# Manual guillotine shear for sheet metal

**Who needs it and why**
Small sheet-metal shops, schools and maintenance departments cut blanks and strips from standard sheet. Many have no spare power supply. They need straight, repeatable cuts by one person.

**Cutting**
- Standard sheets 1000 mm wide, cut across their full width.
- Everyday mild steel up to 0.8 mm: one steady effort of no more than 800 N, with a clean edge.
- Occasional mild steel up to 2 mm, under the same limit.
- Blades replaced and adjusted on site with hand tools.

**Setting the size**
- Strips from 5 to 500 mm behind the blade, read to within 1 mm.
- A stop on the operator's side, from 150 to 350 mm, also for cuts at up to 20 degrees.
- A guide that squares the sheet.

**Holding and safety**
- The sheet is held still, from a 100 mm strip to full width, by one hand with no more than 100 N.
- The opening in front of the blade is no more than 8 mm high along the whole cut.
- The raised blade stays up by itself, can be locked, and needs no more than 50 N to move unloaded.

**Place**
- Floor space 2.4 x 1.9 m and height 1.7 m, with every moving part at its furthest.
- Working height between 650 and 850 mm.
- Mass up to 550 kg.
- Carries a 1000 x 2000 x 2 mm sheet and a leaning operator, 1000 N together.
- Fixed to concrete by M12 anchors.
- Unheated indoor workshop; no electricity or compressed air.

**Business**
- 300 machines a year.
- Middle of the market: cost matters, but buyers expect decades of use.

---

## What the cut asks of one person

Cutting mild steel takes about 0.4 x thickness² x 300 MPa for each millimetre of cut. That is 480 J a metre at 2 mm and 77 J at 0.8 mm. The blades part with a side thrust that I take as a quarter of the blade force.

**1. A long swinging arm.** The alternative is a treadle. With 800 N over a 0.3 m stroke it brings 240 J, half of a 2 mm cut. An arm held 1.5 m from its pivot and swung 25.5 degrees moves the hand 0.67 m, which brings 530 J. The arm wins. The handle's tip is 1570 from the pivot. With the counterweight behind, the arm sweeps 2.17 m, so little floor space is left for a longer one.

**2. A curved edge.** The pivot lies 52 above the lower edge. A straight upper edge at the same depth (98 below the pivot) would meet the lower one at only 2.4 degrees near the side fence, and 2 mm sheet would need 480 / tan 2.4° = 11.5 kN. An edge of radius 6800 keeps the angle between 5 and 6.5 degrees from 300 mm out. At 5.4 degrees the force is 5.1 kN, which I use as the design load right to the fence; near mid-cut, at 5.2 degrees, it briefly reaches 5.3.

**3. The handle.** It is a 28 mm bar of tempered 42CrMo4. At 800 N, 372 mm outside its last lug, it sees 140 MPa.

## Keeping a tenth of a millimetre between the blades

**4. Blades.** Both are D2, hardened and ground. The lower one has two cutting edges and turns end for end. It rests on twelve M12 jack screws, two by each fixing screw. A key reaches them through the blade, and 20 degrees of turn moves it 0.1 mm. Shims would mean taking the blade off for each trial.

**5. A ribbed arm.** On 0.8 mm sheet the side thrust is about 0.2 kN. A plain iron plate 28 thick and 160 high would bend 1.8 mm at the fence. The arm is therefore ductile iron with a rib that stands up to 192 from its rear face. I estimate 0.3 mm per kN at the fence, and up to as much again from the pivot, still to be tested.

**6. A pivot without end play.** With plain thrust washers 90 across, 0.05 mm of play becomes 0.6 mm at the fence. Instead the hub runs between two needle thrust bearings, clamped with 29 kN by a disc spring. The 42CrMo4 shaft stands still, and two bronze bushes carry the radial load.

**7. Balance by weight.** About 52 kg of iron, 0.43 m behind the pivot, balances the arm. A spring would do it with less mass, but a broken one would drop the blade. A sprung plunger locks the raised arm, and a rubber buffer ends each swing.

## Holding the sheet from one end

**8. A beam hung at the pivot.** A beam carried at both ends would be stiffer, but its second post would need the place of the side fence and a longer table. I fork the beam over flats on the fixed shaft and tie it to the pivot housing with a doweled cap plate.

**9. One eccentric, one hollow bar.** The clamp lever turns a 42 mm eccentric with a throw of 2, which locks itself. The clamp bar's underside is hollow by 1.4, so its ends land first and the eccentric bends it toward flat. With 80 N on the lever I expect about 1.5 kN, to be tested. The bar also stops fingers that follow the sheet toward the blade.

## A back stop that ducks under the arm

**10. One rack.** Two coupled racks would keep the stop parallel but need a second guide and pinion. I use one 45 mm square rack, standing on its corner in a guide 260 long. Its play can skew the stop by 0.14 / 260 x 507 = 0.3 mm at the far end. One handwheel turn is 160.2 mm; the dial has 160 ticks, and a scale on the rack counts the turns.

**11. A hinged fence.** On strips narrower than about 40 mm, the descending arm would hit a fixed fence. This one hangs on two sprung links. A ramp on the arm presses an acetal striker, and the fence swings down by up to 31 degrees.

**12. Front stop and side fence.** The stop bar slides on two nuts in L-shaped table slots; their cross legs allow angled cuts. A steel fence with a millimetre scale squares the sheet.

## A heavy table on light legs

**13. Cast iron frame.** A welded table would need many ribs and seats joined, then stress relief. At 300 a year a pattern gives them in one pour. Two identical cast legs and two tie rods carry it.

## Making

- **Sand cast, then milled where parts meet:** table, legs, pivot housing, counterweight (drilled and tapped only), gauge guide and cap in grey iron; arm and beam in ductile iron. Outer walls have 1 degree of draft. Machined faces carry 5 mm of stock, or 3 on the small castings. The handwheel is cast and its hub turned.
- **Milled soft, hardened, ground:** blades and cam pad.
- **Turned:** shafts, bushes, handle, eccentric, lever parts and pinion, which is then hobbed.
- **Laser cut:** backing strip, stop bar, fence carrier, links, scales and dial.
- **Sawn or milled stock:** clamp bar, rack, side fence, back fence, cap plate.
- **Sawn and welded tube:** the loose sheet stand.
- **Bought:** thrust bearings, disc spring, cam bush, index plunger, buffers, knobs, grease nipple, keys, pins and screws.

## Assembly

1. Join the legs with the tie rods; bolt the table on.
2. Fit jack screws, lower blade and buffer.
3. Bolt the pivot housing down lightly. Slide in the arm, pass the shaft through and preload it. Fit the lock plunger.
4. Fit the upper blade. Tap the housing round until the blades are in line, tighten it, then drill, ream and dowel it with the table. Set the gap.
5. Fit handle and counterweight.
6. Build the hold-down aside, slide it onto the shaft's flats and fit the cap plate.
7. Hang the gauge guide, let the end bearing line up its shaft, then tighten the guide. Add handwheel, rack, cap, lock and back fence.
8. Fit side fence, scale and front stop. Grease, and try a cut.

## Check against the brief

- **1000 mm width:** met; 1010 between housing and side fence.
- **0.8 mm at 800 N:** met by calculation. The blade force is 0.81 kN, and 0.81 x 1110 / 1500 = 0.60 kN at the grip.
- **2 mm at 800 N:** missed. The fence end needs 5.1 x 1110 / 1500 = 3.8 kN, and a steady 800 N stalls within 200 mm. It takes repeated swings with the body's weight. A steady pull reaches the fence in about 0.9 mm. For thicker sheet an 8 to 1 ratchet gear, held by the frame, must come between handle and arm: 3.8 / 8 = 0.48 kN before friction, in several strokes, at some cost and mass. Its room at the pivot is still to be found.
- **Clean edge on thin sheet:** to be tested. The gap opens toward the fence, so thick sheet will burr there. The arm's nose has no guide, and a hard sideways pull on the handle can close the gap. An adjustable guide at the table's right end must hold the nose.
- **Blade service by hand tools:** met, but the hold-down has to come off to reach the upper blade's first screw.
- **Strips 5 to 500:** met, 2 to 582.
- **Reading within 1 mm:** to be tested; 0.4 from the dial set true at mid-range, 0.3 from skew and 0.2 from backlash leave only 0.1 for setting and reading. Each size must be approached from the same side, which takes out the backlash and leaves 0.3.
- **Front stop:** met; 125 to 430 mm, and about 28 degrees.
- **Squaring guide:** fitted, 597 mm long, but its squareness isn't shown. Four countersunk screws fix it without adjustment, so the tolerances of their holes must be worked out.
- **Sheet held, 100 N:** the lever needs 80 N; the grip is to be tested, from a 100 mm strip to full width. Half-width sheets of 2 mm are held weakly at one edge. A softer sole, or a thicker one sunk deeper into the bar, must cure this; the same test has to show which.
- **8 mm opening:** met, 5.5 to 6.9 under the clamp bar. The bar ends 2 mm from the side fence; 10 mm shorter, it would leave room for a finger there. Keeping hands out altogether is missed: they can reach over the bar, in from the rear, and along the top of the side fence past the bar's end, where the upper blade runs on for 12 mm. Fixed guards in front and behind must stop them; their reach is to be worked out, as sheet, strips and back fence still have to pass.
- **Raised blade:** lock met, with a 12 mm pin that enters the arm by 10; staying up and 50 N to be tested. I expect under 40 N.
- **Space:** met; 2.17 x 1.68 m, or up to 1.9 m deep with the sheet stand, and 1.47 m high.
- **Working height:** met, 750.
- **Mass:** met as drawn, estimated at 486 kg. The sheet stand adds about 10, so ratchet gear, guards and nose guide must stay under 550 - 496 = 54 kg together.
- **1000 N on the table:** met for tipping. The front edge is 115 mm outside the feet, and the centre of a 2 m sheet can lie 510 mm outside them: 0.31 kN x 510 + 0.69 kN x 115 = 240 Nm, against 486 kg centred no nearer the front feet than the table's own middle, 188 mm behind them: 4.77 kN x 188 = 900 Nm. Strength is met too: at mid-span, 1000 N would put 1000 x 1280 / 4 / 6667 = 48 MPa into the front rim (16 x 50) alone, and grey iron breaks at 150 or more. Such a sheet needs a helper or a stand in front of the table. Since one person must manage, a trestle of 30 mm square steel tube, 750 high and 900 wide, is packed loose with the machine. The back stop reaches 0.79 m behind the cut, which leaves 1.9 - 0.79 = 1.11 m in front. The trestle's bar stands at 1.05 m and so holds the sheet beyond its centre, at 1.0 m; its feet reach from 1.1 m back toward the table.
- **M12 anchors, no power:** met; four 14 mm holes in the feet, and every motion is worked by hand.
- **Unheated workshop:** met with regular oiling, since table top, blades and rack are bare.
- **Cost and decades of use:** not costed, so castings, machining and bought parts must be priced; wear to be tested, and fatigue of arm, shaft and handle to be worked out.

The model below still lacks guards, the nose guide, the sheet stand, ratchet gear and a sole that passes its test. All five must come before its release.

design.py (build123d, millimetres) builds the pieces and their assembly, and ends with product, the parts list, where each made piece names the folder of its shop programs. Its other words: bodies: what moves as one, the first standing still; joins: how the copies of a body hold; joints: a tree, each at 0 in the pose drawn; after: joints that move first; holds_by: the pair that keeps a setting, or hand, or load; stops: copies that meet at the end of a range; couples: gears, screws, belts and cables; followers: pushed along until they touch; springs: their two ends; order: each copy with the way it comes from, and how far; show: about six seconds of the product at work; comes_out: pulls right out; carries: the load of its use; yearly: how many are made in a year; spec: the ratings, loads, sizes and flows of such a product; drives: what moves each axis; tools: tool points with their payload; tolerances: datums, sizes and fits that matter, by piece. Part 1 of 4:

FILE: design.py
"""Hand-lever guillotine shear for sheet metal, 1000 x 2 mm.

x runs along the cut from the table's middle, y = 0 is the cut line, the operator stands at -y, z = 0 is the floor.
"""
from math import acos, asin, atan2, copysign, cos, degrees, dist, pi, radians, sin, sqrt, tan

from build123d import *


# Castings
DRAFT, POCKET_DRAFT, BLEND = 1, 1.5, 4  # degrees outside and in pockets, and the radius in inside corners
STOCK, SMALL_STOCK = 5, 3  # on the faces that are machined
PAD_SLOPE = 45  # of the sides of low pads
IRON_TAP_DEEP = 26  # blind threads for the gauge guide, the buffer and a lifting hook
SPOT_DEEP, CUTTER_R = 2, 11  # spot faces, and the corners of milled pockets

# Table. Its own origin is the middle of the cut line, so its heights count down from the top.
TABLE_L, TABLE_D, TABLE_H = 1280, 605, 750
TABLE_END = TABLE_L / 2
RIM_H, RIM_T = 50, 16
END_WALL_T, END_WALL_H = 14, 176
SEAT_W, SEAT_T = 86, 18  # the flange that stands on a leg
GUSSET_W, GUSSET_H = 63, 72
TOP_T, RIB_T, RIB_H, RIB_RUN = 22, 14, 65, 90
TRACK_W, TRACK_T = 44, 20  # milled under the slots for the sliding nuts
REAR_WALL_T, REAR_WALL_H, REAR_RELIEF = 40, 115, 3
SLOT_W, SLOT_X, SLOT_END_X, SLOT_BEND = 22, 346, 137, 30
SLOT_FRONT, SLOT_REAR = -473, -115
SHELF_RIGHT, SHELF_REAR, SHELF_TOP, SHELF_UNDER = -398, 200, -15, -50  # carries the pivot housing
HEEL_GAP_X, HEEL_GAP_FLOOR = -460, -45  # room for the upper blade's heel
SLING_D, SLING_YS, SLING_Z = 30, (-340, -100), -55  # holes for lifting shackles in both end walls
TABLE_PARTING, SHELF_TAP_DEEP = SHELF_TOP + STOCK, SHELF_TOP - HEEL_GAP_FLOOR + SEAT_T

# Legs and tie rods
LEG_Y = -169
LEG_H = TABLE_H - END_WALL_H
LEG_TOP_HALF, LEG_FOOT_HALF = 181, 270
LEG_WEB, LEG_FLANGE, LEG_TOP_T, LEG_PARTING = 26, 13, 16, 5
FOOT_W, FOOT_T, FOOT_IN, FOOT_OUT = 63, 18, 203, 321
ANCHOR_D, ANCHOR_X, ANCHOR_Y = 14, 32, 296  # for M12 floor anchors
ARCH_H, ARCH_HALF = 95, 187
WINDOW_LOW, WINDOW_HIGH, WINDOW_LOW_HALF, WINDOW_HIGH_HALF = 172, 505, 170, 110
LEG_BOLT_X, LEG_BOLT_YS = 56, (-114, -38, 38, 114)
TIE_D, TIE_Z, TIE_HALF, TIE_L = 25, 140, 206, 1322
TIE_THREAD, TIE_THREAD_L, TIE_RUN_OUT, TIE_HOLE = 20, 88, 6, 21

# Blades
BLADE_L, BLADE_H, BLADE_T = 1040, 60, 12
BLADE_GAP = 0.1  # from heel to fence
BLADE_RAKE = 9  # leaves a wedge of 81 degrees
BLADE_SCREWS = (-480, -300, -100, 100, 300, 480)  # from the blade's middle
HEAD_SINK = 0.3
LOWER_T, LOWER_RELIEF, LOWER_RELIEF_H = 15, 3, 12
LOWER_HOLLOW, LOWER_CHAMFER = LOWER_RELIEF_H * tan(radians(LOWER_RELIEF)), 1
LOWER_X = TABLE_END - BLADE_L / 2
JACK_D, JACK_L, JACK_OUT, JACK_TAP_DEEP = 12, 12, 0.5, 16  # set screws stand out of the lower blade's seat and set the gap
JACK_X, JACK_Z, JACK_KEY_HOLE = 18, 14, 7.5  # each blade screw draws the blade onto two of them; their key passes through the blade
HIGH_JACKS, LOW_JACKS = ([(x + side * JACK_X, side * JACK_Z - BLADE_H / 2) for x in BLADE_SCREWS] for side in (1, -1))
LOWER_SEAT, BLADE_WAY_FLOOR = -LOWER_T - JACK_OUT, -85

# Arm. u runs along it from the pivot, v up from it; the arm is raised by ARM_RAISED.
PIVOT_X, PIVOT_Z = -498, 802
ARM_RAISED, ARM_SWING = 26, 25.5
ARM_T, ARM_SKIN = 28, 2  # over the blade's seat
ARM_Y = BLADE_GAP + BLADE_T  # its front face, on which the blade lies
EDGE_R, EDGE_U, EDGE_V = 6800, 495, -98  # the cutting edge's arc and its lowest point
BLADE_U = 600
BLADE_HEEL, BLADE_TIP = BLADE_U - BLADE_L / 2, BLADE_U + BLADE_L / 2
BLADE_SCREW_RISE, BLADE_STANDS_OUT = 40, 15
STRIP_H, STRIP_T, STRIP_SINK, STRIP_MITRE = 18, 10, 6.5, 10
STRIP_SCREWS, STRIP_TAP_DEEP = [105 + 245 * k for k in range(5)], 15
ARM_SEATS = [((-60, 60), (-60, 60)), ((60, BLADE_TIP + 60), (EDGE_V, 9))]  # u and v of what is milled in the blade's plane
BACK_R, BACK_ROOT = 5200, (-63, 61)  # the arm's upper edge
NOSE_U, NOSE_TOP, NOSE_R = 1169, 16, 50
TAIL_END, TAIL_TOP, TAIL_LOW = -464, 184, 128
TAIL_V = (TAIL_TOP + TAIL_LOW) / 2
KNEE_TOP, KNEE_LOW = -171, -204
BUMP, BUMP_R = (-94, -5), 25  # rests on a buffer when the arm is raised
EYE_R, HUB_D, HUB_L, SPIGOT_L = 58, 102, 104, 8
HUB_END = HUB_L + SPIGOT_L
ARM_RIB_LOW, ARM_RIB_T, ARM_RIB_END = -33, 16, 1050  # along the rear face
ARM_RIB_FOOT = [(ARM_RIB_END, 12, 5), (360, ARM_RIB_T, 1000), (150, 33, 500), (0, 33)]  # u, thickness and radius
ARM_RIB_CREST = [(0, 100), (70, 100, 40), (220, 220, 120), (500, 220, 600), (ARM_RIB_END, 56)]  # u, y and radius
ARM_HOIST = (360, 50)  # u and y of a thread through the rib, at which the bare arm hangs level
RAMP_US, RAMP_V, RAMP_Y, RAMP_SLOPE = (162, 192), -79, 42, 45  # a milled track under the rib presses the back fence's striker down
RAMP_FOOT_US, RAMP_CUT_US = ((RAMP_US[0] - more, RAMP_US[1] + more) for more in (6, 12))  # its foot on the arm's lower edge, and the cut across both
NIPPLE_Y, NIPPLE_V, NIPPLE_SEAT_D, NIPPLE_WAY = 52, 8, 14, 21
HANDLE_AT, HANDLE_LEAN = (763, 75), 7.1
HANDLE_D, HANDLE_L, HANDLE_SHOULDER = 28, 813, 678
HANDLE_BAR_D, HANDLE_HOLE_D, HANDLE_HOLE_Z = HANDLE_D - 0.1, 5, 10
GRIP_NECK, GRIP_SWELL, GRIP_TIP, GRIP_SWELL_Z = 16, 22, 11, HANDLE_SHOULDER + 55
LUGS, LUG_D, LUG_L = (54, 357), 46, 32
LUG_POSTS = (85, 35)  # from the handle's axis down into the arm

# Counterweight, in the arm's u and v
WEIGHT_U, WEIGHT_V, WEIGHT_L, WEIGHT_T = -331, 153, 174, 184
WEIGHT_NARROW, WEIGHT_WIDE = 156, 338
WEIGHT_PLAY, WEIGHT_PARTING, WEIGHT_SCREWS = 3, -20, (-370, -430)
WEIGHT_CORE_D, WEIGHT_CORE_L, WEIGHT_CORE_V = 34, 120, 68  # two cored holes in its far end break up the thickest iron
WEIGHT_CENTRE, WEIGHT_HOISTS = -98, (-60, 60)  # two threads plumb with its centre of mass take a C-hook, on which it hangs as fitted

# Pivot
SHAFT_NOSE_D, SHAFT_FLATS = 56, 36
COLLAR_D, COLLAR_T, JOURNAL_D, SHAFT_SEAT_D, SHAFT_THREAD = 92, 14, 55, 45, 36
BUSH_D, BUSH_L = 65, 30
FRONT_THRUST, REAR_THRUST, RACE_T = (65, 90, 5), (75, 100, 6), 1  # bore, outside and height of DIN 5405 needle cages between their races
COLLAR_STEP_D, SPIGOT_D = FRONT_THRUST[0] - 0.1, REAR_THRUST[0] - 0.1  # they centre the thrust bearings
COLLAR_STEP_L, BUSH_SINK, BUSH_SINK_D = FRONT_THRUST[2] + 1, 2, BUSH_D + 1  # the step reaches into the hub, so that no race drops off it
DISC_D, DISC_BORE, DISC_T, DISC_PILOT_D, DISC_PILOT_L = 80, 41, 5, 40.4, 7  # DIN 2093 A
DISC_CONE, DISC_PRESSED = 1.7, 1.1  # three quarters of a turn of the nut clamp collar, hub and housing together with 29 kN
BUSH_TIGHT, JOURNAL_PLAY = 0.06, 0.08  # pressed in, the bushes close by half of this play
SHAFT_SEAT_PLAY, FLATS_PLAY = 0.03, 0.06
GREASE_GROOVE_W, GREASE_GROOVE_DEEP = 4, 1
COLLAR_FACE, HOUSING_FACE = ARM_Y - FRONT_THRUST[2], ARM_Y + HUB_L + REAR_THRUST[2]
KEY_W, KEY_H, KEY_L, KEY_DEEP, KEY_Y = 14, 9, 56, 5.5, 158  # DIN 6885 A
TOWER_W, TOWER_FRONT, TOWER_REAR, TOWER_TOP = 118, 44, 142, 884
HOUSING_REAR, HOUSING_BOSS_D, HOUSING_RECESS_D = 193, 96, 112
CHEEK_LEFT, CHEEK_REAR, CHEEK_TOP = -72, 128, 38  # thickens the tower's wall beside the arm's hub
THREAD_SHOULDER = HOUSING_REAR + DISC_T - 1
BASE_LEFT, BASE_FRONT, BASE_TOP, TOE_RIGHT = -635, 8, 755, -558
HOUSING_BOLTS = [(-100, 126), (-100, 172), (80, 92), (80, 150)]  # from the pivot
HOUSING_DOWELS, DOWEL_D, DOWEL_DEEP = [(-116, 149), (80, 182)], 10, 20  # both lie open from above with the arm in place
DOWEL_HOLE = DOWEL_D - 0.02  # through housing and shelf, so that the dowels can be driven out
HOUSING_SOLE, HOUSING_BASE, HOUSING_TOP = TABLE_H + SHELF_TOP - PIVOT_Z, BASE_TOP - PIVOT_Z, TOWER_TOP - PIVOT_Z
HOUSING_RIGHT, KEYWAY_TOP = SHELF_RIGHT - PIVOT_X, SHAFT_SEAT_D / 2 + 3.8
HOUSING_RELIEF_D, HOUSING_RELIEF_L = 76, 4  # for the hub's spigot
HOUSING_ROOF = 50  # the cap bolts' threads run through it
RIB_WINDOW_FLOOR, RIB_WINDOW_ROOF = -40, 18  # from the pivot, and from the raised arm's axis
RIB_WINDOW_L, HOUSING_NUT_SEAT_D = 74, DISC_D + 4
HOUSING_LEFT, HOUSING_TOE = BASE_LEFT - PIVOT_X, TOE_RIGHT - PIVOT_X
SHAFT_END = 244
LOCK_X, LOCK_Z = -100, -6  # arm lock, from the pivot
PLUNGER_D, PLUNGER_PIN, PLUNGER_TRAVEL, PLUNGER_THREAD = 20, 12, 12, 33
PLUNGER_Y, PLUNGER_SEAT_D = ARM_Y + ARM_T + 2 + PLUNGER_THREAD, 30
LOCK_HOLE_D, LOCK_HOLE_DEEP = PLUNGER_PIN + 2.5, PLUNGER_TRAVEL + 2  # the play takes up the tolerance of the arm's rest
BUFFER_X, BUFFER_D, BUFFER_H, BUFFER_STUD = 655, 40, 40, 23
REST_D, REST_H, REST_STUD, REST_SEAT_D = 25, 10, 10, 27  # the buffer under the raised arm

# Hold-down
CAP_FRONT, CAP_REAR, CAP_T, CAP_CHAMFER = -66, 82, 23, 1
CAP_BOLT_X, CAP_BOLT_Y, CAP_BOLT_DEEP = 36, 63, 31
BEAM_FRONT, BEAM_T = -54, 26
BEAM_ROOT_T, BEAM_ROOT_END = 38, -400
BEAM_LEFT, FORK_END = -526, -442
BEAM_OUTLINE = [(BEAM_LEFT, 756), (247, 765), (208, 832), (138, 832), (134, 838), (88, 838), (78, 852), (-64, 852),
                (-74, 838), (-104, 838), (-108, 830), (-332, 829), (-367, 857), (-398, TOWER_TOP), (BEAM_LEFT, TOWER_TOP)]
BEAM_SCREW_Y = BEAM_FRONT + BEAM_ROOT_T / 2
CAP_HOLES = [(-CAP_BOLT_X, CAP_BOLT_Y), (CAP_BOLT_X, CAP_BOLT_Y), (0, BEAM_SCREW_Y)]
TOWER_PINS, BEAM_PINS = [(-50, 73), (50, 73)], [(-18, BEAM_SCREW_Y), (50, BEAM_SCREW_Y)]  # dowels that keep the hold-down parallel to the cut
PIN_D, PIN_HOLE, PIN_DEEP = 8, 7.98, 14  # ISO 2338, driven in
CAP_PIN_L, CAP_PIN_HOLE, CAP_PIN_DEEP, CAP_PIN_SLOT = 24, PIN_D + 0.04, 12, 1  # the second of each pair lies in a slot
FORK_PLAY = 1  # between the beam and the shoulder of the flats
DOME_D, DOME_H = 42, 12
BEAM_SCREW_L, BEAM_SCREW_THREAD, DOME_KEY, DOME_KEY_DEEP = 50, 35, 10, 6
DOME_PILOT_D, DOME_PILOT_DEEP = DOME_KEY + 0.2, DOME_KEY_DEEP + 1
BAR_LEFT, BAR_RIGHT, BAR_H, BAR_T, BAR_FRONT, BAR_LIFT = -390, 610, 52, 20, -25, 5.5  # no finger fits between its right end and the squaring fence
BAR_CAMBER = 1.4  # the underside is hollow: its ends land first, and the cam bends it flat
BAR_MIDDLE, BAR_CAMBER_R = (BAR_LEFT + BAR_RIGHT) / 2, (BAR_RIGHT - BAR_LEFT) ** 2 / 8 / BAR_CAMBER + BAR_CAMBER / 2
SOLE_W, SOLE_H = 12, 4  # rubber of 50 Shore A
BAR_Z = TABLE_H + BAR_LIFT + SOLE_H
BAR_TOP, BAR_Y = BAR_Z + BAR_H, BAR_FRONT + BAR_T / 2
BEAM_PAD_Y = BAR_FRONT - 0.2  # pads that guide the bar
BAR_GUIDES, BAR_MITRE = [(-306, 773), (198, 781)], 22
BAR_SLOTS, BAR_SLOT_L = [(11, 0), (18, 9.6)], BAR_LIFT + 3  # width and floor of each step
BAR_SLOT_PLACES = [(x, z - BAR_Z + BAR_SLOT_L / 2) for x, z in BAR_GUIDES]
BAR_KEY_XS, BAR_KEY_Z = (-282, 176), 790
BAR_KEY_W, BAR_KEY_H, BAR_KEY_L, BAR_KEY_DEEP = 8, 7, 40, 4  # DIN 6885 A
BAR_KEYWAY_W, BAR_KEYWAY_L, BAR_KEYWAY_DEEP = BAR_KEY_W + 0.2, 45, 3.3  # the play lets the bar rock onto a narrow sheet
BEAM_PADS = [((-326, -266), (762, 820)), ((-24, 38), (768, 849)), ((162, 212), (766, 818))]  # x and z
CAM_X, CAM_D = 7, 42
CAM_THROW, CAM_JOURNAL, CAM_PLAY = 2, 25, 0.04  # a throw under a twentieth of the diameter locks itself on sheet up to the rated 2
CAM_BUSH_D, CAM_BUSH_L, CAM_BUSH_SINK = 28, 25, 1  # ISO 3547, lined with PTFE
CAM_FLAT, CAM_NOSE_R = 14.5, 6  # from the journal's axis; the flat opens the clamp wide
CAM_REST = 2  # degrees by which the flat stands tilted, so that the springs keep the open lever on its pin
CAM_NOSE_Y = CAM_NOSE_R - CAM_FLAT
CAM_NOSE_X = sqrt((CAM_D / 2 - CAM_NOSE_R) ** 2 - (CAM_THROW - CAM_NOSE_Y) ** 2)
CAM_Z = BAR_TOP + CAM_NOSE_R + CAM_NOSE_X * sin(radians(CAM_REST)) - CAM_NOSE_Y * cos(radians(CAM_REST))
CAM_TURN = degrees(acos((BAR_TOP - BAR_LIFT + CAM_D / 2 - CAM_Z) / CAM_THROW)) - CAM_REST  # until the sole meets the table
CAM_PAD_L, CAM_PAD_W, CAM_PAD_T, CAM_PAD_SCREWS, CAM_PAD_TAP_DEEP = 64, 18, 8, (-23, 23), 12
CAM_PAD_SEAT = BAR_H - CAM_PAD_T
STUD_XS = (CAM_X - 126, CAM_X + 126)
STUD_D, STUD_HEAD_D, STUD_HEAD_H, STUD_HEAD_Z = 10, 24, 5, 835
STUD_THREAD_L, STUD_SLOT_W, STUD_SLOT_DEEP = 14, 2, 2.5
NOTCH_W, NOTCH_FLOOR, NOTCH_R = 48, 793, 5.5  # in the bar, for the spring lugs
NOTCH_Z, STUD_SHOULDER = NOTCH_FLOOR - BAR_Z, NOTCH_FLOOR - STUD_HEAD_Z
SPRING_LUG_W, SPRING_LUG_LOW, SPRING_LUG_TOP = 36, 795, 825
SPRING_D, SPRING_WIRE, SPRING_COILS, SPRING_FREE = 16, 2, 6, 40
SPRING_SEATS = (800, 806.5)  # the right one is higher: its spring carries the bar's overhang, so that the bar hangs level
SPRING_SPOT_D, SPRING_POCKET_D, STUD_HOLE_D = STUD_HEAD_D + 4, SPRING_D + 1, STUD_D + 1
LEVER_HUB_D, LEVER_HUB_L, LEVER_D, LEVER_GRIP_D, LEVER_REACH, LEVER_LEAN = 48, 28, 14, 20, 148, 13.5
LEVER_Y = BEAM_FRONT - 12
LEVER_SEAT = 22  # from the hub's axis to the lever's shoulder
LEVER_STUD_D, LEVER_STUD, LEVER_THREAD_L = 12, 31, 14
LEVER_HOLE, LEVER_HOLE_DEEP = LEVER_STUD_D + 0.1, 8  # the stud's plain shank reaches into the eccentric and takes the bending
CAM_CROSS, LEVER_HUB_REAR, LEVER_HUB_BORE_L = BEAM_PAD_Y - LEVER_Y, LEVER_Y - BEAM_FRONT + 0.3, 23.5
CAM_JOURNAL_L, CAM_ROOT_R, CAM_CHAMFER, CAM_CROSS_LEAN = CAM_CROSS + 11, 0.6, 1, CAM_REST - LEVER_LEAN
REST_PIN_R = 59
BAR_TAP_DEEP = 17
OIL_HOLE_D, OIL_HOLE_Z = 8, 819

# Table stop and squaring fence
STOP_L, STOP_W, STOP_T, STOP_MITRE, STOP_X, STOP_Y = 1050, 32, 15, 22, 36, -372
SLIDER_NECK, SLIDER_HEAD, SLIDER_NECK_H, SLIDER_HEAD_H = 18, 38, 18, 8
KNOB_D, KNOB_H, KNOB_HUB_D, KNOB_HUB_H, KNOB_STUD = 40, 30, 24, 16, 30
FENCE_W, FENCE_T, FENCE_REAR = 28, 8, -8
FENCE_SCREWS, FENCE_TAP_DEEP = (-50, -220, -390, -560), 13  # under the scale
SCALE_W, SCALE_T, SCALE_X = 12, 1, 624
SCALE_BED_W = SCALE_W + 0.4
SCALE_SCREW_X, SCALE_SCREWS = 2.5, (-25, -305, -585)
SCALE_SET = 2  # slots by which its zero is set to the cutting edge
SCALE_FIRST, SCALE_LAST, SCALE_MARGIN = 10, 600, 2
TICK_W, TICK_START, TICK_LENGTHS = 0.2, 1 - SCALE_W / 2, [8, *[3.5] * 4, 5.5, *[3.5] * 4]

# Back gauge
GAUGE_SET, GAUGE_LEAST, GAUGE_RANGE = 170, 2, 580  # at its least the fence stays clear of the lower blade's edge
GAUGE_IN, GAUGE_OUT = GAUGE_LEAST - GAUGE_SET, GAUGE_LEAST + GAUGE_RANGE - GAUGE_SET
RACK_X, RACK_Z, RACK_SIDE, RACK_TOP, RACK_FRONT = 103, 600, 45, 23, -720
MODULE, PINION_TEETH, PINION_W, BACKLASH = 3, 17, 34, 0.2
PINION_R, RACK_PITCH = MODULE * PINION_TEETH / 2, pi * MODULE
GAUGE_TURN = round(RACK_PITCH * PINION_TEETH)  # ticks round the dial; set true in the middle of the range, it reads within 0.4 at the ends
PINION_Y, PINION_Z = -200, RACK_Z + RACK_TOP - MODULE + PINION_R
PINION_HUB_D, PINION_HUB_L, PINION_SHAFT_D, SHAFT_PIN_D = 40, 18, 20, 6
PINION_PIN_X = (PINION_W + PINION_HUB_L) / 2
END_BOLT_AT = (-11, -11)
GUIDE_W, GUIDE_FLANGE_T, GUIDE_CAP_T = 148, 14, 12
GUIDE_FRONT = RACK_FRONT + GAUGE_OUT
GUIDE_L, GUIDE_BODY_W, GUIDE_TOP, GUIDE_PLAY = 260, 76, 80, 0.1
GUIDE_Y = GUIDE_FRONT + GUIDE_L / 2
GUIDE_BOLTS = [(x, y) for x in (-50, 50) for y in (-88, 88)]
GUIDE_POST_W, GUIDE_BOLT_SINK = 32, 20
GUIDE_CHEEK, GUIDE_CHEEK_R, GUIDE_ROOF = 62, 22, 44
GUIDE_SHAFT_Y, GUIDE_SHAFT_Z = PINION_Y - GUIDE_Y, PINION_Z - RACK_Z
GUIDE_WINDOW_XS = (-PINION_W / 2 - 0.3, PINION_W / 2 + PINION_HUB_L + 0.3)  # the pinion runs between these faces
GUIDE_WINDOW_YS, GUIDE_WINDOW_R, GUIDE_WINDOW_FLOOR = (GUIDE_SHAFT_Y - 40, GUIDE_SHAFT_Y + 40), 11, 15
GUIDE_OIL_XS = (-40, 49)
VEE_DEEP, VEE_RELIEF_W, VEE_RELIEF_DEEP = (RACK_SIDE + GUIDE_PLAY) / sqrt(2), 10, 33
GUIDE_CAP_SCREWS = [(x, y) for x in (-62, 62) for y in (-60, 60)]
GUIDE_CAP_WALL, GUIDE_CAP_KEEL, GUIDE_CAP_SEAT = 12, 42, 10
GAUGE_LOCK_W, GAUGE_LOCK_Z, GAUGE_LOCK_TAP = 32, 12, 30  # a boss at the guide's rear end, and its thread above the rack's axis
GAUGE_LOCK_Y = (GUIDE_L - GAUGE_LOCK_W) / 2
LOCK_PAD_D, LOCK_PAD_L, LOCK_PAD_X = 8, 30, RACK_SIDE / sqrt(2) - GAUGE_LOCK_Z  # brass, so that the rack's flank isn't marked
LOCK_ROD_D, LOCK_ROD_L, LOCK_ROD_THREAD, LOCK_ROD_X = 10, 520, 30, LOCK_PAD_X + LOCK_PAD_L  # it ends beside the handwheel
LOCK_WAY_D, KNOB_BUSH_DEEP = LOCK_ROD_D + 3, 14
RACK_L, RACK_TAP_DEEP, RACK_SCREW_X = 1000, 23, 13
RACK_REAR = RACK_FRONT + RACK_L
RACK_GAPS = [(PINION_Y - RACK_FRONT) % RACK_PITCH + k * RACK_PITCH for k in range(1, 78)]  # one lies under the pinion
BACK_FENCE_L, BACK_FENCE_W, BACK_FENCE_T, BACK_FENCE_Z = 936, 40, 5, 714
BACK_FENCE_RIGHT = TABLE_END - FENCE_W - 2 - RACK_X  # it reaches the squaring fence's line
BACK_FENCE_LEFT, BACK_FENCE_NOTCH = BACK_FENCE_RIGHT - BACK_FENCE_L, 36  # the upright leg is cut away under the arm's ramp
BACK_FENCE_SET, BACK_FENCE_SLOT_Y = 3, 24
STRIKER_D, STRIKER_H, STRIKER_TAP_DEEP = 20, 47, 28  # on narrow strips it swings the fence down ahead of the blade
STRIKER_X, STRIKER_Y = BACK_FENCE_LEFT + 14, 29
CARRIER_T, CARRIER_W, CARRIER_TAP_DEEP = 16, 200, 16
HINGE_Y, HINGE_Z, HINGE_SHOULDER = RACK_REAR + CARRIER_T / 2, BACK_FENCE_Z + BACK_FENCE_W, 16  # level with the fence's top, so that all its face swings away from the sheet
LINK_T, LINK_EYE_R, LINK_BORE, LINK_STOP_Z, LINK_STOP_D = 15, 11, 10.05, -28, 23  # a pin in the wide hole ends the swing both ways
LINK_X, LINK_SWING = (CARRIER_W + HINGE_SHOULDER) / 2, 2 * degrees(asin((PIN_D - LINK_STOP_D) / 2 / LINK_STOP_Z))
LINK_SEAT, LINK_LOW, LINK_SCREW_Y = BACK_FENCE_Z - HINGE_Z, -58, GAUGE_SET + BACK_FENCE_SLOT_Y - HINGE_Y
CARRIER_ANCHOR, LINK_ANCHOR = (0, -122), (60, -38)  # y and z from the hinge
ANCHOR_PIN_L, ANCHOR_PIN_IN, ANCHOR_NECK_D, ANCHOR_NECK_Z = 30, 15, 5.5, 11  # DIN 1469
CARRIER_WAIST = 2 * LINK_X - LINK_T - 4 * ANCHOR_NECK_Z  # the necks of a spring's two anchors lie in one plane
FENCE_SPRING_COILS, FENCE_SPRING_FREE, FENCE_SPRING_L = 29, 88, dist(CARRIER_ANCHOR, LINK_ANCHOR) + ANCHOR_NECK_D + SPRING_WIRE
BEARING_D, BEARING_T, BEARING_L, BEARING_SCREW_Y = 76, 10, 24, 27
BEARING_HUB_D, BEARING_OIL_Z, OIL_D = 34, 18, 4
BEARING_X, BEARING_SEAT_D, SHAFT_WAY_D = TABLE_END - 4, BEARING_D + 4, PINION_SHAFT_D + 4
WHEEL_X, WHEEL_D, WHEEL_RIM = 698, 180, 20
WHEEL_HUB_D, WHEEL_HUB_L, WHEEL_NECK_L, WHEEL_PIN = 42, 44, 20, 10
WHEEL_HUB_X = BEARING_X + BEARING_L + 7
WHEEL_RIM_Z, WHEEL_SPOKES = WHEEL_X - WHEEL_HUB_X, (30, 150, 270)
PINION_SHAFT_END, PINION_SHAFT_PLAY = WHEEL_HUB_X + WHEEL_HUB_L - RACK_X, 0.04
SHAFT_PINS = (PINION_PIN_X, WHEEL_HUB_X + WHEEL_PIN - RACK_X)  # from the rack
DIAL_D, DIAL_T, DIAL_BORE, DIAL_ZERO_L, DIAL_SCREWS, DIAL_TAP_DEEP = 110, 2, PINION_SHAFT_D + 0.4, 16, (-15.5, 15.5), 8
POINTER_D, POINTER_TIGHT, POINTER_L, POINTER_CONE, POINTER_TIP = 6, 0.015, 40, 8, 0.6
DIAL_TICK_R, POINTER_R = DIAL_D / 2 - 1, DIAL_D / 2 + 2
RACK_SCALE_W, RACK_BED_W, RACK_BED_DEEP = 10, 10.4, SCALE_T + 0.4  # a centimetre scale is sunk into the rack's flank, below the lock pad's track
RACK_POINTER_X, RACK_POINTER_Y, RACK_POINTER_Z = RACK_X + 26, -14, RACK_Z + 7  # the tip of its pointer, under the table's rear wall
RACK_TICK_STEP, RACK_TICK_START, RACK_SCALE_ZERO = 10, 1 - RACK_SCALE_W / 2, RACK_POINTER_Y + GAUGE_SET - RACK_FRONT

# Standard parts
PITCH = {3: 0.5, 5: 0.8, 6: 1, 8: 1.25, 10: 1.5, 12: 1.75, 16: 2, 20: 2.5}
FINE_PITCH = 1.5  # of M20 and M36
ACROSS_FLATS = {8: 13, 10: 16, 12: 18, 16: 24, 20: 30, 36: 55}
HEX_HEAD_H = {8: 5.3, 10: 6.4, 12: 7.5, 16: 10}
CAP_HEAD = {6: (10, 5), 8: (13, 6), 10: (16, 8), 12: (18, 10)}  # head and socket
WASHER = {8: (8.4, 16, 1.6), 12: (13, 24, 2.5), 16: (17, 30, 3), 36: (37, 66, 5)}  # bore, outside, thickness
CLEARANCE = {3: 3.4, 5: 5.5, 6: 6.6, 8: 9, 10: 11, 12: 13.5, 16: 17.5}
COUNTERBORE = {6: 11, 10: 18, 12: 20}  # for cap screws
SPOT_FACE = {12: 28, 16: 34, 20: 40}  # for washers and nuts
UNDERCUT_R, UNDERCUT_DEEP, UNDERCUT_L = 1.5, 0.3, 3.5  # at ground shoulders, after DIN 509 E
RELIEF_W = 3  # at the end of a thread

UP, DOWN, FRONT, REAR, LEFT, RIGHT = (0, 0, 1), (0, 0, -1), (0, -1, 0), (0, 1, 0), (-1, 0, 0), (1, 0, 0)
ABOVE, BELOW = (Align.CENTER, Align.CENTER, Align.MIN), (Align.CENTER, Align.CENTER, Align.MAX)


def facing(way, x, y, z):
    """A place whose z axis points that way."""
    return Plane(origin=(x, y, z), x_dir=REAR if way[0] else RIGHT, z_dir=way).location


def at_y(y):
    """The plane of an outline in x and z; a negative extrusion goes to the rear."""
    return Plane.XZ.offset(-y)


def block(xs, ys, zs, mode=Mode.ADD):
    with Locations((sum(xs) / 2, sum(ys) / 2, sum(zs) / 2)):
        Box(*(abs(b - a) for a, b in (xs, ys, zs)), mode=mode)


def boss(places, d, length):
    """Rounds that reach back from their faces."""
    with Locations(*places):
        Cylinder(d / 2, length, align=BELOW)


def drill(places, d, depth):
    with Locations(*places):
        Cylinder(d / 2, depth, align=BELOW, mode=Mode.SUBTRACT)


def tap(places, d, depth):
    """Blind threads, with the core drilled two pitches deeper."""
    drill(places, d, depth)
    drill(places, round(d - PITCH[d], 1), depth + 2 * PITCH[d])


def lead_in(places, d, size=1):
    with Locations(*places):
        Cone(d / 2 - size, d / 2 + size, 2 * size, align=BELOW, mode=Mode.SUBTRACT)


def sink_radius(d):
    """At the mouth of a countersink for an ISO 10642 head, which lies HEAD_SINK under the face."""
    return 1.12 * d + HEAD_SINK


def countersink(places, d, depth):
    drill(places, CLEARANCE[d], depth)
    with Locations(*places):
        Cone(d / 2, sink_radius(d), sink_radius(d) - d / 2, align=BELOW, mode=Mode.SUBTRACT)


def round_corners(sketch, corners):
    """Fillets the sketch at each corner (x, y, radius)."""
    for x, y, radius in corners:
        fillet(sketch.vertices().sort_by_distance((x, y, 0))[0], radius)


def outline(plane, *corners):
    """A polygon on the plane; a corner (x, y, radius) is rounded."""
    points = [corner[:2] for corner in corners]
    if sum(a[0] * b[1] - a[1] * b[0] for a, b in zip(points, points[1:] + points[:1])) < 0:
        points.reverse()
    with BuildSketch(plane) as sketch:
        Polygon(*points, align=None)
        round_corners(sketch, [corner for corner in corners if len(corner) == 3])
    return sketch.sketch


def symmetric(*half):
    """The corners of a right half, followed by their mirror images."""
    return [*half, *[(-corner[0], *corner[1:]) for corner in reversed(half)]]


def oblong(plane, us, vs, radius=None):
    """A rectangle between two pairs of limits."""
    (u0, u1), (v0, v1) = us, vs
    return outline(plane, *[(u, v, radius) if radius else (u, v) for u, v in ((u0, v0), (u1, v0), (u1, v1), (u0, v1))])


def lean(height, angle=DRAFT):
    """How far a drafted wall falls back over this height."""
    return height * tan(radians(angle))


def drafted(sketch, *lengths, angle=DRAFT, edge=0):
    """The sketch drawn out by each length and narrowing as a pattern does; edge is the radius round the far ends."""
    plane = Plane(sketch.faces()[0])
    with BuildPart() as body:
        for face in sketch.faces():
            for length in lengths:
                with BuildPart() as half:
                    extrude(face, amount=length, dir=plane.z_dir)
                    draft(half.faces().filter_by(plane, reverse=True), plane, copysign(angle, length))
                    if edge:
                        fillet(half.faces().sort_by(Axis(plane.origin, plane.z_dir * length))[-1].edges(), edge)
    return body.part


def cast_boss(places, d, length, angle=POCKET_DRAFT):
    """Drafted rounds that reach back from their faces."""
    with Locations(*places):
        Cone(d / 2 + lean(length, angle), d / 2, length, align=BELOW)


def inside_corners(part):
    """The sharp hollow edges of a part."""
    sides, corners = {}, []
    for face in part.faces():
        for edge in face.edges():
            sides.setdefault(edge, []).append(face)
    for edge, faces in sides.items():
        first, second = faces[0].normal_at(edge @ 0.5), faces[-1].normal_at(edge @ 0.5)
        if first.get_angle(second) > 20 and part.solid().is_inside(edge @ 0.5 + (first - second).normalized() * 0.1):
            corners.append(edge)
    return corners


def thread_relief(d, pitch, start):
    """Cuts the groove into which an outside thread on the z axis runs out."""
    revolve(oblong(Plane.XZ, (d / 2 - 0.75 * pitch, d / 2), (start, start + RELIEF_W)), mode=Mode.SUBTRACT)


def undercut(r, z):
    """The corners of the run-out for a grinding wheel, from a shoulder at z onto the radius r."""
    return [(r - UNDERCUT_DEEP, z, UNDERCUT_R), (r - UNDERCUT_DEEP, z + UNDERCUT_L - 1), (r, z + UNDERCUT_L)]


def on_blade(u, rise=0):
    """The point at u on the arc that runs `rise` above the cutting edge."""
    return u, EDGE_V + EDGE_R - sqrt((EDGE_R - rise) ** 2 - (u - EDGE_U) ** 2)


def turned(u, v, angle):
    return u * cos(radians(angle)) - v * sin(radians(angle)), u * sin(radians(angle)) + v * cos(radians(angle))


def blade_band(plane, low, high):
    """The outline between two arcs above the cutting edge, as long as the blade."""
    with BuildSketch(plane) as band:
        with BuildLine():
            first = RadiusArc(on_blade(BLADE_HEEL, low), on_blade(BLADE_TIP, low), low - EDGE_R)
            second = RadiusArc(on_blade(BLADE_TIP, high), on_blade(BLADE_HEEL, high), EDGE_R - high)
            Line(first @ 1, second @ 0)
            Line(second @ 1, first @ 0)
        make_face()
    return band.sketch


def along_blade(us, rise, y):
    return [facing(FRONT, u, y, on_blade(u, rise)[1]) for u in us]


# Heights of the arm's two stops, and the place of the lever's rest pin
BUMP_CENTRE = BUMP[0] + BUMP_R / tan(atan2(TAIL_LOW - BUMP[1], KNEE_LOW - BUMP[0]) / 2), BUMP[1] + BUMP_R
REST_X, REST_Z = (a + b for a, b in zip(turned(*BUMP_CENTRE, ARM_RAISED), (0, -BUMP_R - REST_H)))
BUFFER_Z = PIVOT_Z + turned(*on_blade(BUFFER_X - BUFFER_D / 2 + 2 - PIVOT_X, BLADE_STANDS_OUT), ARM_RAISED - ARM_SWING)[1] - BUFFER_H
BUFFER_Y = ARM_Y + ARM_T / 2
REST_PIN_X, REST_PIN_Z = (a + b for a, b in zip((CAM_X, CAM_Z), turned(-REST_PIN_R, -(LEVER_D + PIN_D) / 2, -LEVER_LEAN)))

HANDLE_PLACE = Pos(HANDLE_AT[0], ARM_T / 2, HANDLE_AT[1]) * Rot(0, 90 + HANDLE_LEAN, 0)  # on the arm
NIPPLE_PLACE = facing(RIGHT, HUB_D / 2 - 3, NIPPLE_Y, NIPPLE_V)  # on the arm
HOIST_POINTS = [(WEIGHT_CENTRE + u, WEIGHT_T / 2, v) for u, v in (turned(0, z, -ARM_RAISED) for z in WEIGHT_HOISTS)]  # on the counterweight
RACK_STOP_PLACE = Pos(0, GAUGE_RANGE + GUIDE_L + CAP_HEAD[8][0] / 2, 0) * Rot(0, 135, 0) * Pos(0, 0, RACK_SIDE / 2)  # on the rack
RACK_FLANK = Rot(0, 45, 0) * Pos(0, 0, RACK_SIDE / 2)  # the upper right one, on the rack

# Corners of milled pockets that run out at an edge
HEEL_GAP = [(HEEL_GAP_X, -REAR_RELIEF, CUTTER_R), (SHELF_RIGHT + 20, -REAR_RELIEF), (SHELF_RIGHT + 20, TOWER_FRONT), (HEEL_GAP_X, TOWER_FRONT, CUTTER_R)]
BLADE_SEAT = [(TABLE_END - BLADE_L - CUTTER_R, LOWER_SEAT, CUTTER_R), (TABLE_END + 60, LOWER_SEAT), (TABLE_END + 60, 8),
              (TABLE_END - BLADE_L - CUTTER_R, 8, CUTTER_R)]
BLADE_WAY = [(TABLE_END - 120, -REAR_RELIEF, CUTTER_R), (TABLE_END - 10, -REAR_RELIEF, CUTTER_R), (TABLE_END - 10, 70),
             (TABLE_END - 120, 70)]  # for the upper blade's tip and the back fence's end
RACK_BED = [(RACK_SIDE / 2 - RACK_BED_W, RACK_SCALE_ZERO - GAUGE_RANGE - 20, CUTTER_R), (RACK_SIDE, RACK_SCALE_ZERO - GAUGE_RANGE - 20),
            (RACK_SIDE, RACK_SCALE_ZERO + 20), (RACK_SIDE / 2 - RACK_BED_W, RACK_SCALE_ZERO + 20, CUTTER_R)]
EYE_FLAT = [turned(x, z, -ARM_RAISED) for x, z in symmetric((40, TABLE_H - PIVOT_Z - 1), (40, -EYE_R - 30))]  # the arm slides in over the table on it


# ---------------------------------------------------------------- frame

def table_hollows():
    """The room between the table's walls, and the pockets between its ribs."""
    inside, mouth = TABLE_END - END_WALL_T, Plane.XY.offset(-END_WALL_H - STOCK)
    deep = END_WALL_H + STOCK - TOP_T
    gain = lean(END_WALL_H + STOCK - RIB_H, POCKET_DRAFT)  # of each wall, from the mouth to the ribs
    front, rear = RIM_T - TABLE_D - gain - 2, gain - REAR_WALL_T + 1
    pads = [(RACK_X + x, GUIDE_Y + y) for x, y in GUIDE_BOLTS]
    (pad_left, pad_front), (pad_right, _) = pads[0], pads[-1]
    ribs = [((-440, -TABLE_D), (-440, 0)), ((450, -TABLE_D), (450, 0)), ((pad_left, -TABLE_D), (pad_left, 0)),
            ((-270, -TABLE_D), (-270, pad_front)), ((-270, pad_front), (pad_right, pad_front)), ((pad_right, pad_front), (pad_right, 0)),
            ((-TABLE_END, -420), (-440, -420)), ((450, -420), (TABLE_END, -420))]  # clear of the sliding nuts
    with BuildPart() as room:
        add(drafted(oblong(mouth, (-inside, inside), (-TABLE_D - 40, rear), 8), deep, angle=POCKET_DRAFT))
        extrude(outline(Plane.YZ, (-TABLE_D - 40, 0), (-TABLE_D - 40, -RIM_H), (RIM_T - TABLE_D, -RIM_H), (RIB_RUN - TABLE_D, -RIB_H, 100), (0, -RIB_H), (0, 0)),
                amount=TABLE_END, both=True, mode=Mode.SUBTRACT)
        fillet([edge for edge in room.edges() if edge.center().Z > -RIB_H - 1], BLEND)
    with BuildSketch(mouth) as cells:
        with Locations((0, (front + rear) / 2)):
            Rectangle(2 * inside, rear - front)
        for (x0, y0), (x1, y1) in ribs:
            with Locations(((x0 + x1) / 2, (y0 + y1) / 2)):
                Rectangle(x1 - x0 + RIB_T - 2 * gain, y1 - y0 + RIB_T - 2 * gain, mode=Mode.SUBTRACT)
        with Locations(*pads):
            Circle(GUIDE_POST_W / 2 + 8 - gain, mode=Mode.SUBTRACT)
        fillet(cells.vertices(), 14)
    return room.part, drafted(cells.sketch, deep, angle=POCKET_DRAFT, edge=6)

def table_casting():
    """It is poured face down, and parts level with the shelf."""
    parting, deep = Plane.XY.offset(TABLE_PARTING), -END_WALL_H - STOCK - TABLE_PARTING
    end, inside, seat_in = TABLE_END + lean(-TABLE_PARTING), TABLE_END - END_WALL_T, TABLE_END - SEAT_W + 3
    seat_front, seat_rear, seat_top = LEG_Y - LEG_TOP_HALF, LEG_Y + LEG_TOP_HALF, SEAT_T - END_WALL_H
    with BuildPart() as casting:
        # Top, walls, shelf for the pivot housing and lug for the buffer
        add(drafted(oblong(parting, (-end, end), (-TABLE_D - STOCK, -REAR_RELIEF)), STOCK - TABLE_PARTING))
        add(drafted(outline(parting, (-end, -TABLE_D - STOCK), (end, -TABLE_D - STOCK), (end, 7 - LOWER_T, 10), (BUFFER_X + 22, BUFFER_Y - 22, 18),
                            (BUFFER_X + 22, BUFFER_Y + 22, 18), (inside, BUFFER_Y + 22, 18), (inside, seat_rear + 2, 6), (seat_in - 3, seat_rear + 2, 6),
                            (seat_in - 3, -REAR_RELIEF, 6), (SHELF_RIGHT, -REAR_RELIEF, 6), (SHELF_RIGHT, SHELF_REAR, 12), (-end, SHELF_REAR, 12)), deep))
        for xs in ((-TABLE_END, SHELF_RIGHT - 1), (seat_in - 2, TABLE_END)):
            extrude(outline(Plane.YZ.offset(xs[0]), (-10, TABLE_PARTING - 1), (6, TABLE_PARTING - 1), (0.5 - REAR_RELIEF, TABLE_PARTING + 0.5, BLEND),
                            (-1 - REAR_RELIEF, TABLE_PARTING + 9)), amount=xs[1] - xs[0])
        # Shelf and lug stand on sloping brackets
        extrude(outline(Plane.YZ, (seat_rear, -END_WALL_H - STOCK), (seat_rear + 4, seat_top, 10), (SHELF_REAR + 10, SHELF_UNDER - 6),
                        (SHELF_REAR + 10, -END_WALL_H - STOCK)), amount=TABLE_L, both=True, mode=Mode.SUBTRACT)
        for xs, front, floor in (((-inside, -seat_in - 4), seat_rear + 8, SHELF_UNDER), ((12 - seat_in, HEEL_GAP_X - 18), 0, SHELF_UNDER),
                                 ((HEEL_GAP_X - 2, SHELF_RIGHT + 40), 6, HEEL_GAP_FLOOR - SEAT_T)):
            add(drafted(oblong(Plane.XY.offset(-END_WALL_H - STOCK), xs, (front, SHELF_REAR + 40), 12), END_WALL_H + STOCK + floor, angle=POCKET_DRAFT, edge=6),
                mode=Mode.SUBTRACT)
        # The rear wall spans between the two leg seats
        extrude(outline(Plane.XZ, *symmetric((seat_in, -END_WALL_H - STOCK), (seat_in - lean(END_WALL_H + STOCK - REAR_WALL_H, POCKET_DRAFT), -REAR_WALL_H, 20))),
                amount=TABLE_D, both=True, mode=Mode.SUBTRACT)
        for hollow in table_hollows():
            add(hollow, mode=Mode.SUBTRACT)
        # Leg seats with their gussets
        gain = lean(SEAT_T + STOCK, POCKET_DRAFT)
        for side in (-1, 1):
            extrude(outline(at_y(seat_front), (side * seat_in, -END_WALL_H - STOCK), (side * (seat_in - gain), seat_top, 3), (side * (inside - 4), seat_top, 6),
                            (side * (inside + 2), seat_top + 20), (side * (inside + 2), -END_WALL_H - STOCK)), amount=seat_front + REAR_WALL_T - 10)
            extrude(outline(at_y(seat_front), (side * (inside + 2), seat_top), (side * (TABLE_END - GUSSET_W), seat_top),
                            (side * (inside + 2), GUSSET_H - END_WALL_H)), amount=-END_WALL_T)
            extrude(outline(Plane.YZ.offset(side * inside), (-REAR_WALL_T - 6, seat_top), (3 - REAR_WALL_T, seat_top, BLEND), (6 - REAR_WALL_T, seat_top + 20),
                            (6 - REAR_WALL_T, seat_top - 1)), amount=side * (seat_in + 3 - inside))
        fillet([edge for edge in inside_corners(casting) if -1 < edge.center().Y - seat_front < END_WALL_T + 1 and edge.center().Z < -RIB_H - 20], 3)
        # The end walls rise to the rim
        extrude(outline(Plane.YZ, (-TABLE_D - 10, -RIM_H), (RIM_T - TABLE_D, -RIM_H), (seat_front, -END_WALL_H), (seat_front + 2 * STOCK, -END_WALL_H - STOCK),
                        (-TABLE_D - 10, -END_WALL_H - STOCK)), amount=TABLE_L, both=True, mode=Mode.SUBTRACT)
        cast_boss([facing(DOWN, RACK_X + x, GUIDE_Y + y, RACK_Z + GUIDE_TOP - TABLE_H - STOCK) for x, y in GUIDE_BOLTS], GUIDE_POST_W, 12, angle=30)
    return casting.part


def slot_path(side):
    """The middle line of an L slot: from its end across the table, round the bend, and toward the middle."""
    start, corner = (SLOT_REAR, SLOT_FRONT)[::side]
    return (side * SLOT_X, start), (side * SLOT_X, corner), (side * SLOT_END_X, corner)


def make_table():
    pad_z, buffer_seat = RACK_Z + GUIDE_TOP - TABLE_H, BUFFER_Z - TABLE_H
    pads = [facing(DOWN, RACK_X + x, GUIDE_Y + y, pad_z) for x, y in GUIDE_BOLTS]
    shaft = facing(RIGHT, BEARING_X, PINION_Y, PINION_Z - TABLE_H)
    with BuildPart() as table:
        add(table_casting())
        # Top, front edge and leg seats
        block((-TABLE_L, TABLE_L), (-TABLE_D, TABLE_D), (-END_WALL_H, 0), Mode.INTERSECT)
        drill([facing(DOWN, side * (TABLE_END - LEG_BOLT_X), LEG_Y + y, -END_WALL_H) for side in (-1, 1) for y in LEG_BOLT_YS], 12, SEAT_T)
        tap([Pos(SCALE_X, y, 0) for y in FENCE_SCREWS], 5, FENCE_TAP_DEEP)
        drill([facing(way, way[0] * TABLE_END, y, SLING_Z) for way in (LEFT, RIGHT) for y in SLING_YS], SLING_D, END_WALL_T + 6)
        # Two L slots for the table stop
        for width, depth in ((SLOT_W, TOP_T), (TRACK_W, TOP_T - TRACK_T)):
            with BuildSketch(Plane.XY.offset(-TOP_T)):
                for side in (-1, 1):
                    with BuildLine(mode=Mode.PRIVATE) as path:
                        FilletPolyline(*slot_path(side), radius=SLOT_BEND)
                    SlotArc(path.wire(), width)
            extrude(amount=depth, dir=UP, mode=Mode.SUBTRACT)
        # Seats of the pivot housing and the buffer
        block((-TABLE_L, SHELF_RIGHT + 20), (-REAR_RELIEF, TABLE_D), (SHELF_TOP, 0), Mode.SUBTRACT)
        drill([Pos(PIVOT_X + x, y, SHELF_TOP) for x, y in HOUSING_BOLTS], 16, SHELF_TAP_DEEP)
        drill([Pos(PIVOT_X + x, y, SHELF_TOP) for x, y in HOUSING_DOWELS], DOWEL_HOLE, SHELF_TAP_DEEP)
        block((TABLE_END - 30, TABLE_L), (LOWER_SEAT, TABLE_D), (buffer_seat, 0), Mode.SUBTRACT)
        tap([Pos(BUFFER_X, BUFFER_Y, buffer_seat)], 8, IRON_TAP_DEEP)
        # Room for both blades, and the lower one's screws and jack screws
        for corners, floor in ((HEEL_GAP, HEEL_GAP_FLOOR), (BLADE_SEAT, -BLADE_H), (BLADE_WAY, BLADE_WAY_FLOOR)):
            extrude(outline(Plane.XY, *corners), amount=floor, mode=Mode.SUBTRACT)
        drill([facing(REAR, LOWER_X + x, LOWER_SEAT, -BLADE_H / 2) for x in BLADE_SCREWS], 12, REAR_WALL_T + LOWER_SEAT + 10)
        drill([facing(REAR, LOWER_X + x, LOWER_SEAT, z) for x, z in LOW_JACKS], JACK_D, REAR_WALL_T + LOWER_SEAT + 10)
        tap([facing(REAR, LOWER_X + x, LOWER_SEAT, z) for x, z in HIGH_JACKS], JACK_D, JACK_TAP_DEEP)
        # Pads for the gauge guide, and the seat of its shaft's bearing
        drill([pad * Pos(0, 0, STOCK) for pad in pads], 2 * GUIDE_POST_W, STOCK)
        tap(pads, 12, IRON_TAP_DEEP)
        drill([shaft * Pos(0, 0, STOCK)], BEARING_SEAT_D, STOCK)
        drill([shaft], SHAFT_WAY_D, END_WALL_T + 2)
        drill([shaft * Pos(y, 0, 0) for y in (-BEARING_SCREW_Y, BEARING_SCREW_Y)], 8, END_WALL_T + 2)
        # Holes for the pointers of dial and rack, and for the lock rod
        drill([shaft * Pos(0, POINTER_R, STOCK)], POINTER_D, END_WALL_T + 8)
        drill([facing(DOWN, RACK_POINTER_X, RACK_POINTER_Y, RACK_POINTER_Z - TABLE_H)], POINTER_D, POINTER_L + 2)
        drill([facing(RIGHT, TABLE_END, GUIDE_Y + GAUGE_LOCK_Y, RACK_Z + GAUGE_LOCK_Z - TABLE_H)], LOCK_WAY_D, END_WALL_T + 6)
    return table.part


def leg_casting():
    shoulder = LEG_H - LEG_TOP_T - SPOT_DEEP
    with BuildPart() as casting:
        with BuildSketch(Plane.YZ.offset(LEG_PARTING), mode=Mode.PRIVATE) as frame:
            add(outline(Plane.XY, *symmetric((ARCH_HALF, ARCH_H, 15), (FOOT_IN, -STOCK), (FOOT_OUT, -STOCK), (FOOT_OUT, FOOT_T, 5), (LEG_FOOT_HALF, FOOT_T, 5),
                                             (LEG_TOP_HALF, shoulder, 30), (LEG_TOP_HALF, LEG_H + STOCK))))
            add(outline(Plane.XY, *symmetric((WINDOW_LOW_HALF, WINDOW_LOW, 50), (WINDOW_HIGH_HALF, WINDOW_HIGH, 40))), mode=Mode.SUBTRACT)
        add(drafted(frame.sketch, -LEG_PARTING, edge=3))
        add(drafted(frame.sketch, SEAT_W - LEG_PARTING))
        # The flanges narrow toward the feet
        extrude(outline(Plane.XZ, (FOOT_W, -STOCK), (SEAT_W, -STOCK), (SEAT_W, shoulder), (FOOT_W, FOOT_T)), amount=FOOT_OUT, both=True, mode=Mode.SUBTRACT)
        add(drafted(outline(Plane.YZ.offset(SEAT_W), *symmetric((LEG_FOOT_HALF - LEG_FLANGE, FOOT_T - 1, 10), (LEG_TOP_HALF - LEG_FLANGE, shoulder, 10))),
                    LEG_WEB - SEAT_W, angle=POCKET_DRAFT, edge=6), mode=Mode.SUBTRACT)
        web = casting.faces().filter_by(Plane.YZ).sort_by_distance((LEG_WEB, 0, TIE_Z))[0]
        fillet(web.inner_wires().edges(), 3)
    return casting.part


def make_leg():
    """Origin: on the floor, in the middle of the outer face; the flanges point to +x."""
    bolts = [Pos(LEG_BOLT_X, y, LEG_H) for y in LEG_BOLT_YS]
    ties = [facing(way, x, y, TIE_Z) for way, x in ((LEFT, 0), (RIGHT, LEG_WEB)) for y in (-TIE_HALF, TIE_HALF)]
    with BuildPart() as leg:
        add(leg_casting())
        block((-SEAT_W, 2 * SEAT_W), (-LEG_H, LEG_H), (0, LEG_H), Mode.INTERSECT)
        drill([Pos(ANCHOR_X, y, FOOT_T) for y in (-ANCHOR_Y, ANCHOR_Y)], ANCHOR_D, FOOT_T)
        drill(bolts, CLEARANCE[12], LEG_TOP_T)
        drill([bolt * Pos(0, 0, -LEG_TOP_T) for bolt in bolts], SPOT_FACE[12], STOCK)
        drill(ties[:2], TIE_HOLE, LEG_WEB)
        drill(ties, SPOT_FACE[TIE_THREAD], SPOT_DEEP)
    return leg.part


def tie_rod_end():
    """Radius and place of each corner, from the bar to the thread's chamfer."""
    r, end = TIE_THREAD / 2, TIE_L / 2
    return [(TIE_D / 2, end - TIE_THREAD_L - 2.5), (r, end - TIE_THREAD_L), (r, end - 2), (r - 2, end)]


def make_tie_rod():
    with BuildPart() as rod:
        revolve(outline(Plane.XZ, (0, 0), (TIE_D / 2, 0), *tie_rod_end(), (0, TIE_L / 2)))
        mirror(about=Plane.XY)
    return rod.part


def make_lower_blade():
    """Origin: the middle of the cutting edge. Both rear edges cut, and are relieved."""
    with BuildPart() as blade:
        extrude(outline(Plane.YZ, (0, 0), (-LOWER_T, 0), (-LOWER_T, -BLADE_H), (0, -BLADE_H), (-LOWER_HOLLOW, LOWER_RELIEF_H - BLADE_H),
                        (-LOWER_HOLLOW, -LOWER_RELIEF_H)), amount=BLADE_L / 2, both=True)
        chamfer(blade.edges().filter_by(Axis.X).group_by(Axis.Y)[0], LOWER_CHAMFER)
        countersink([facing(REAR, x, -LOWER_HOLLOW, -BLADE_H / 2) for x in BLADE_SCREWS], 12, LOWER_T)
        drill([facing(REAR, x, 0, z) for x, z in HIGH_JACKS + LOW_JACKS], JACK_KEY_HOLE, LOWER_T)
    return blade.part
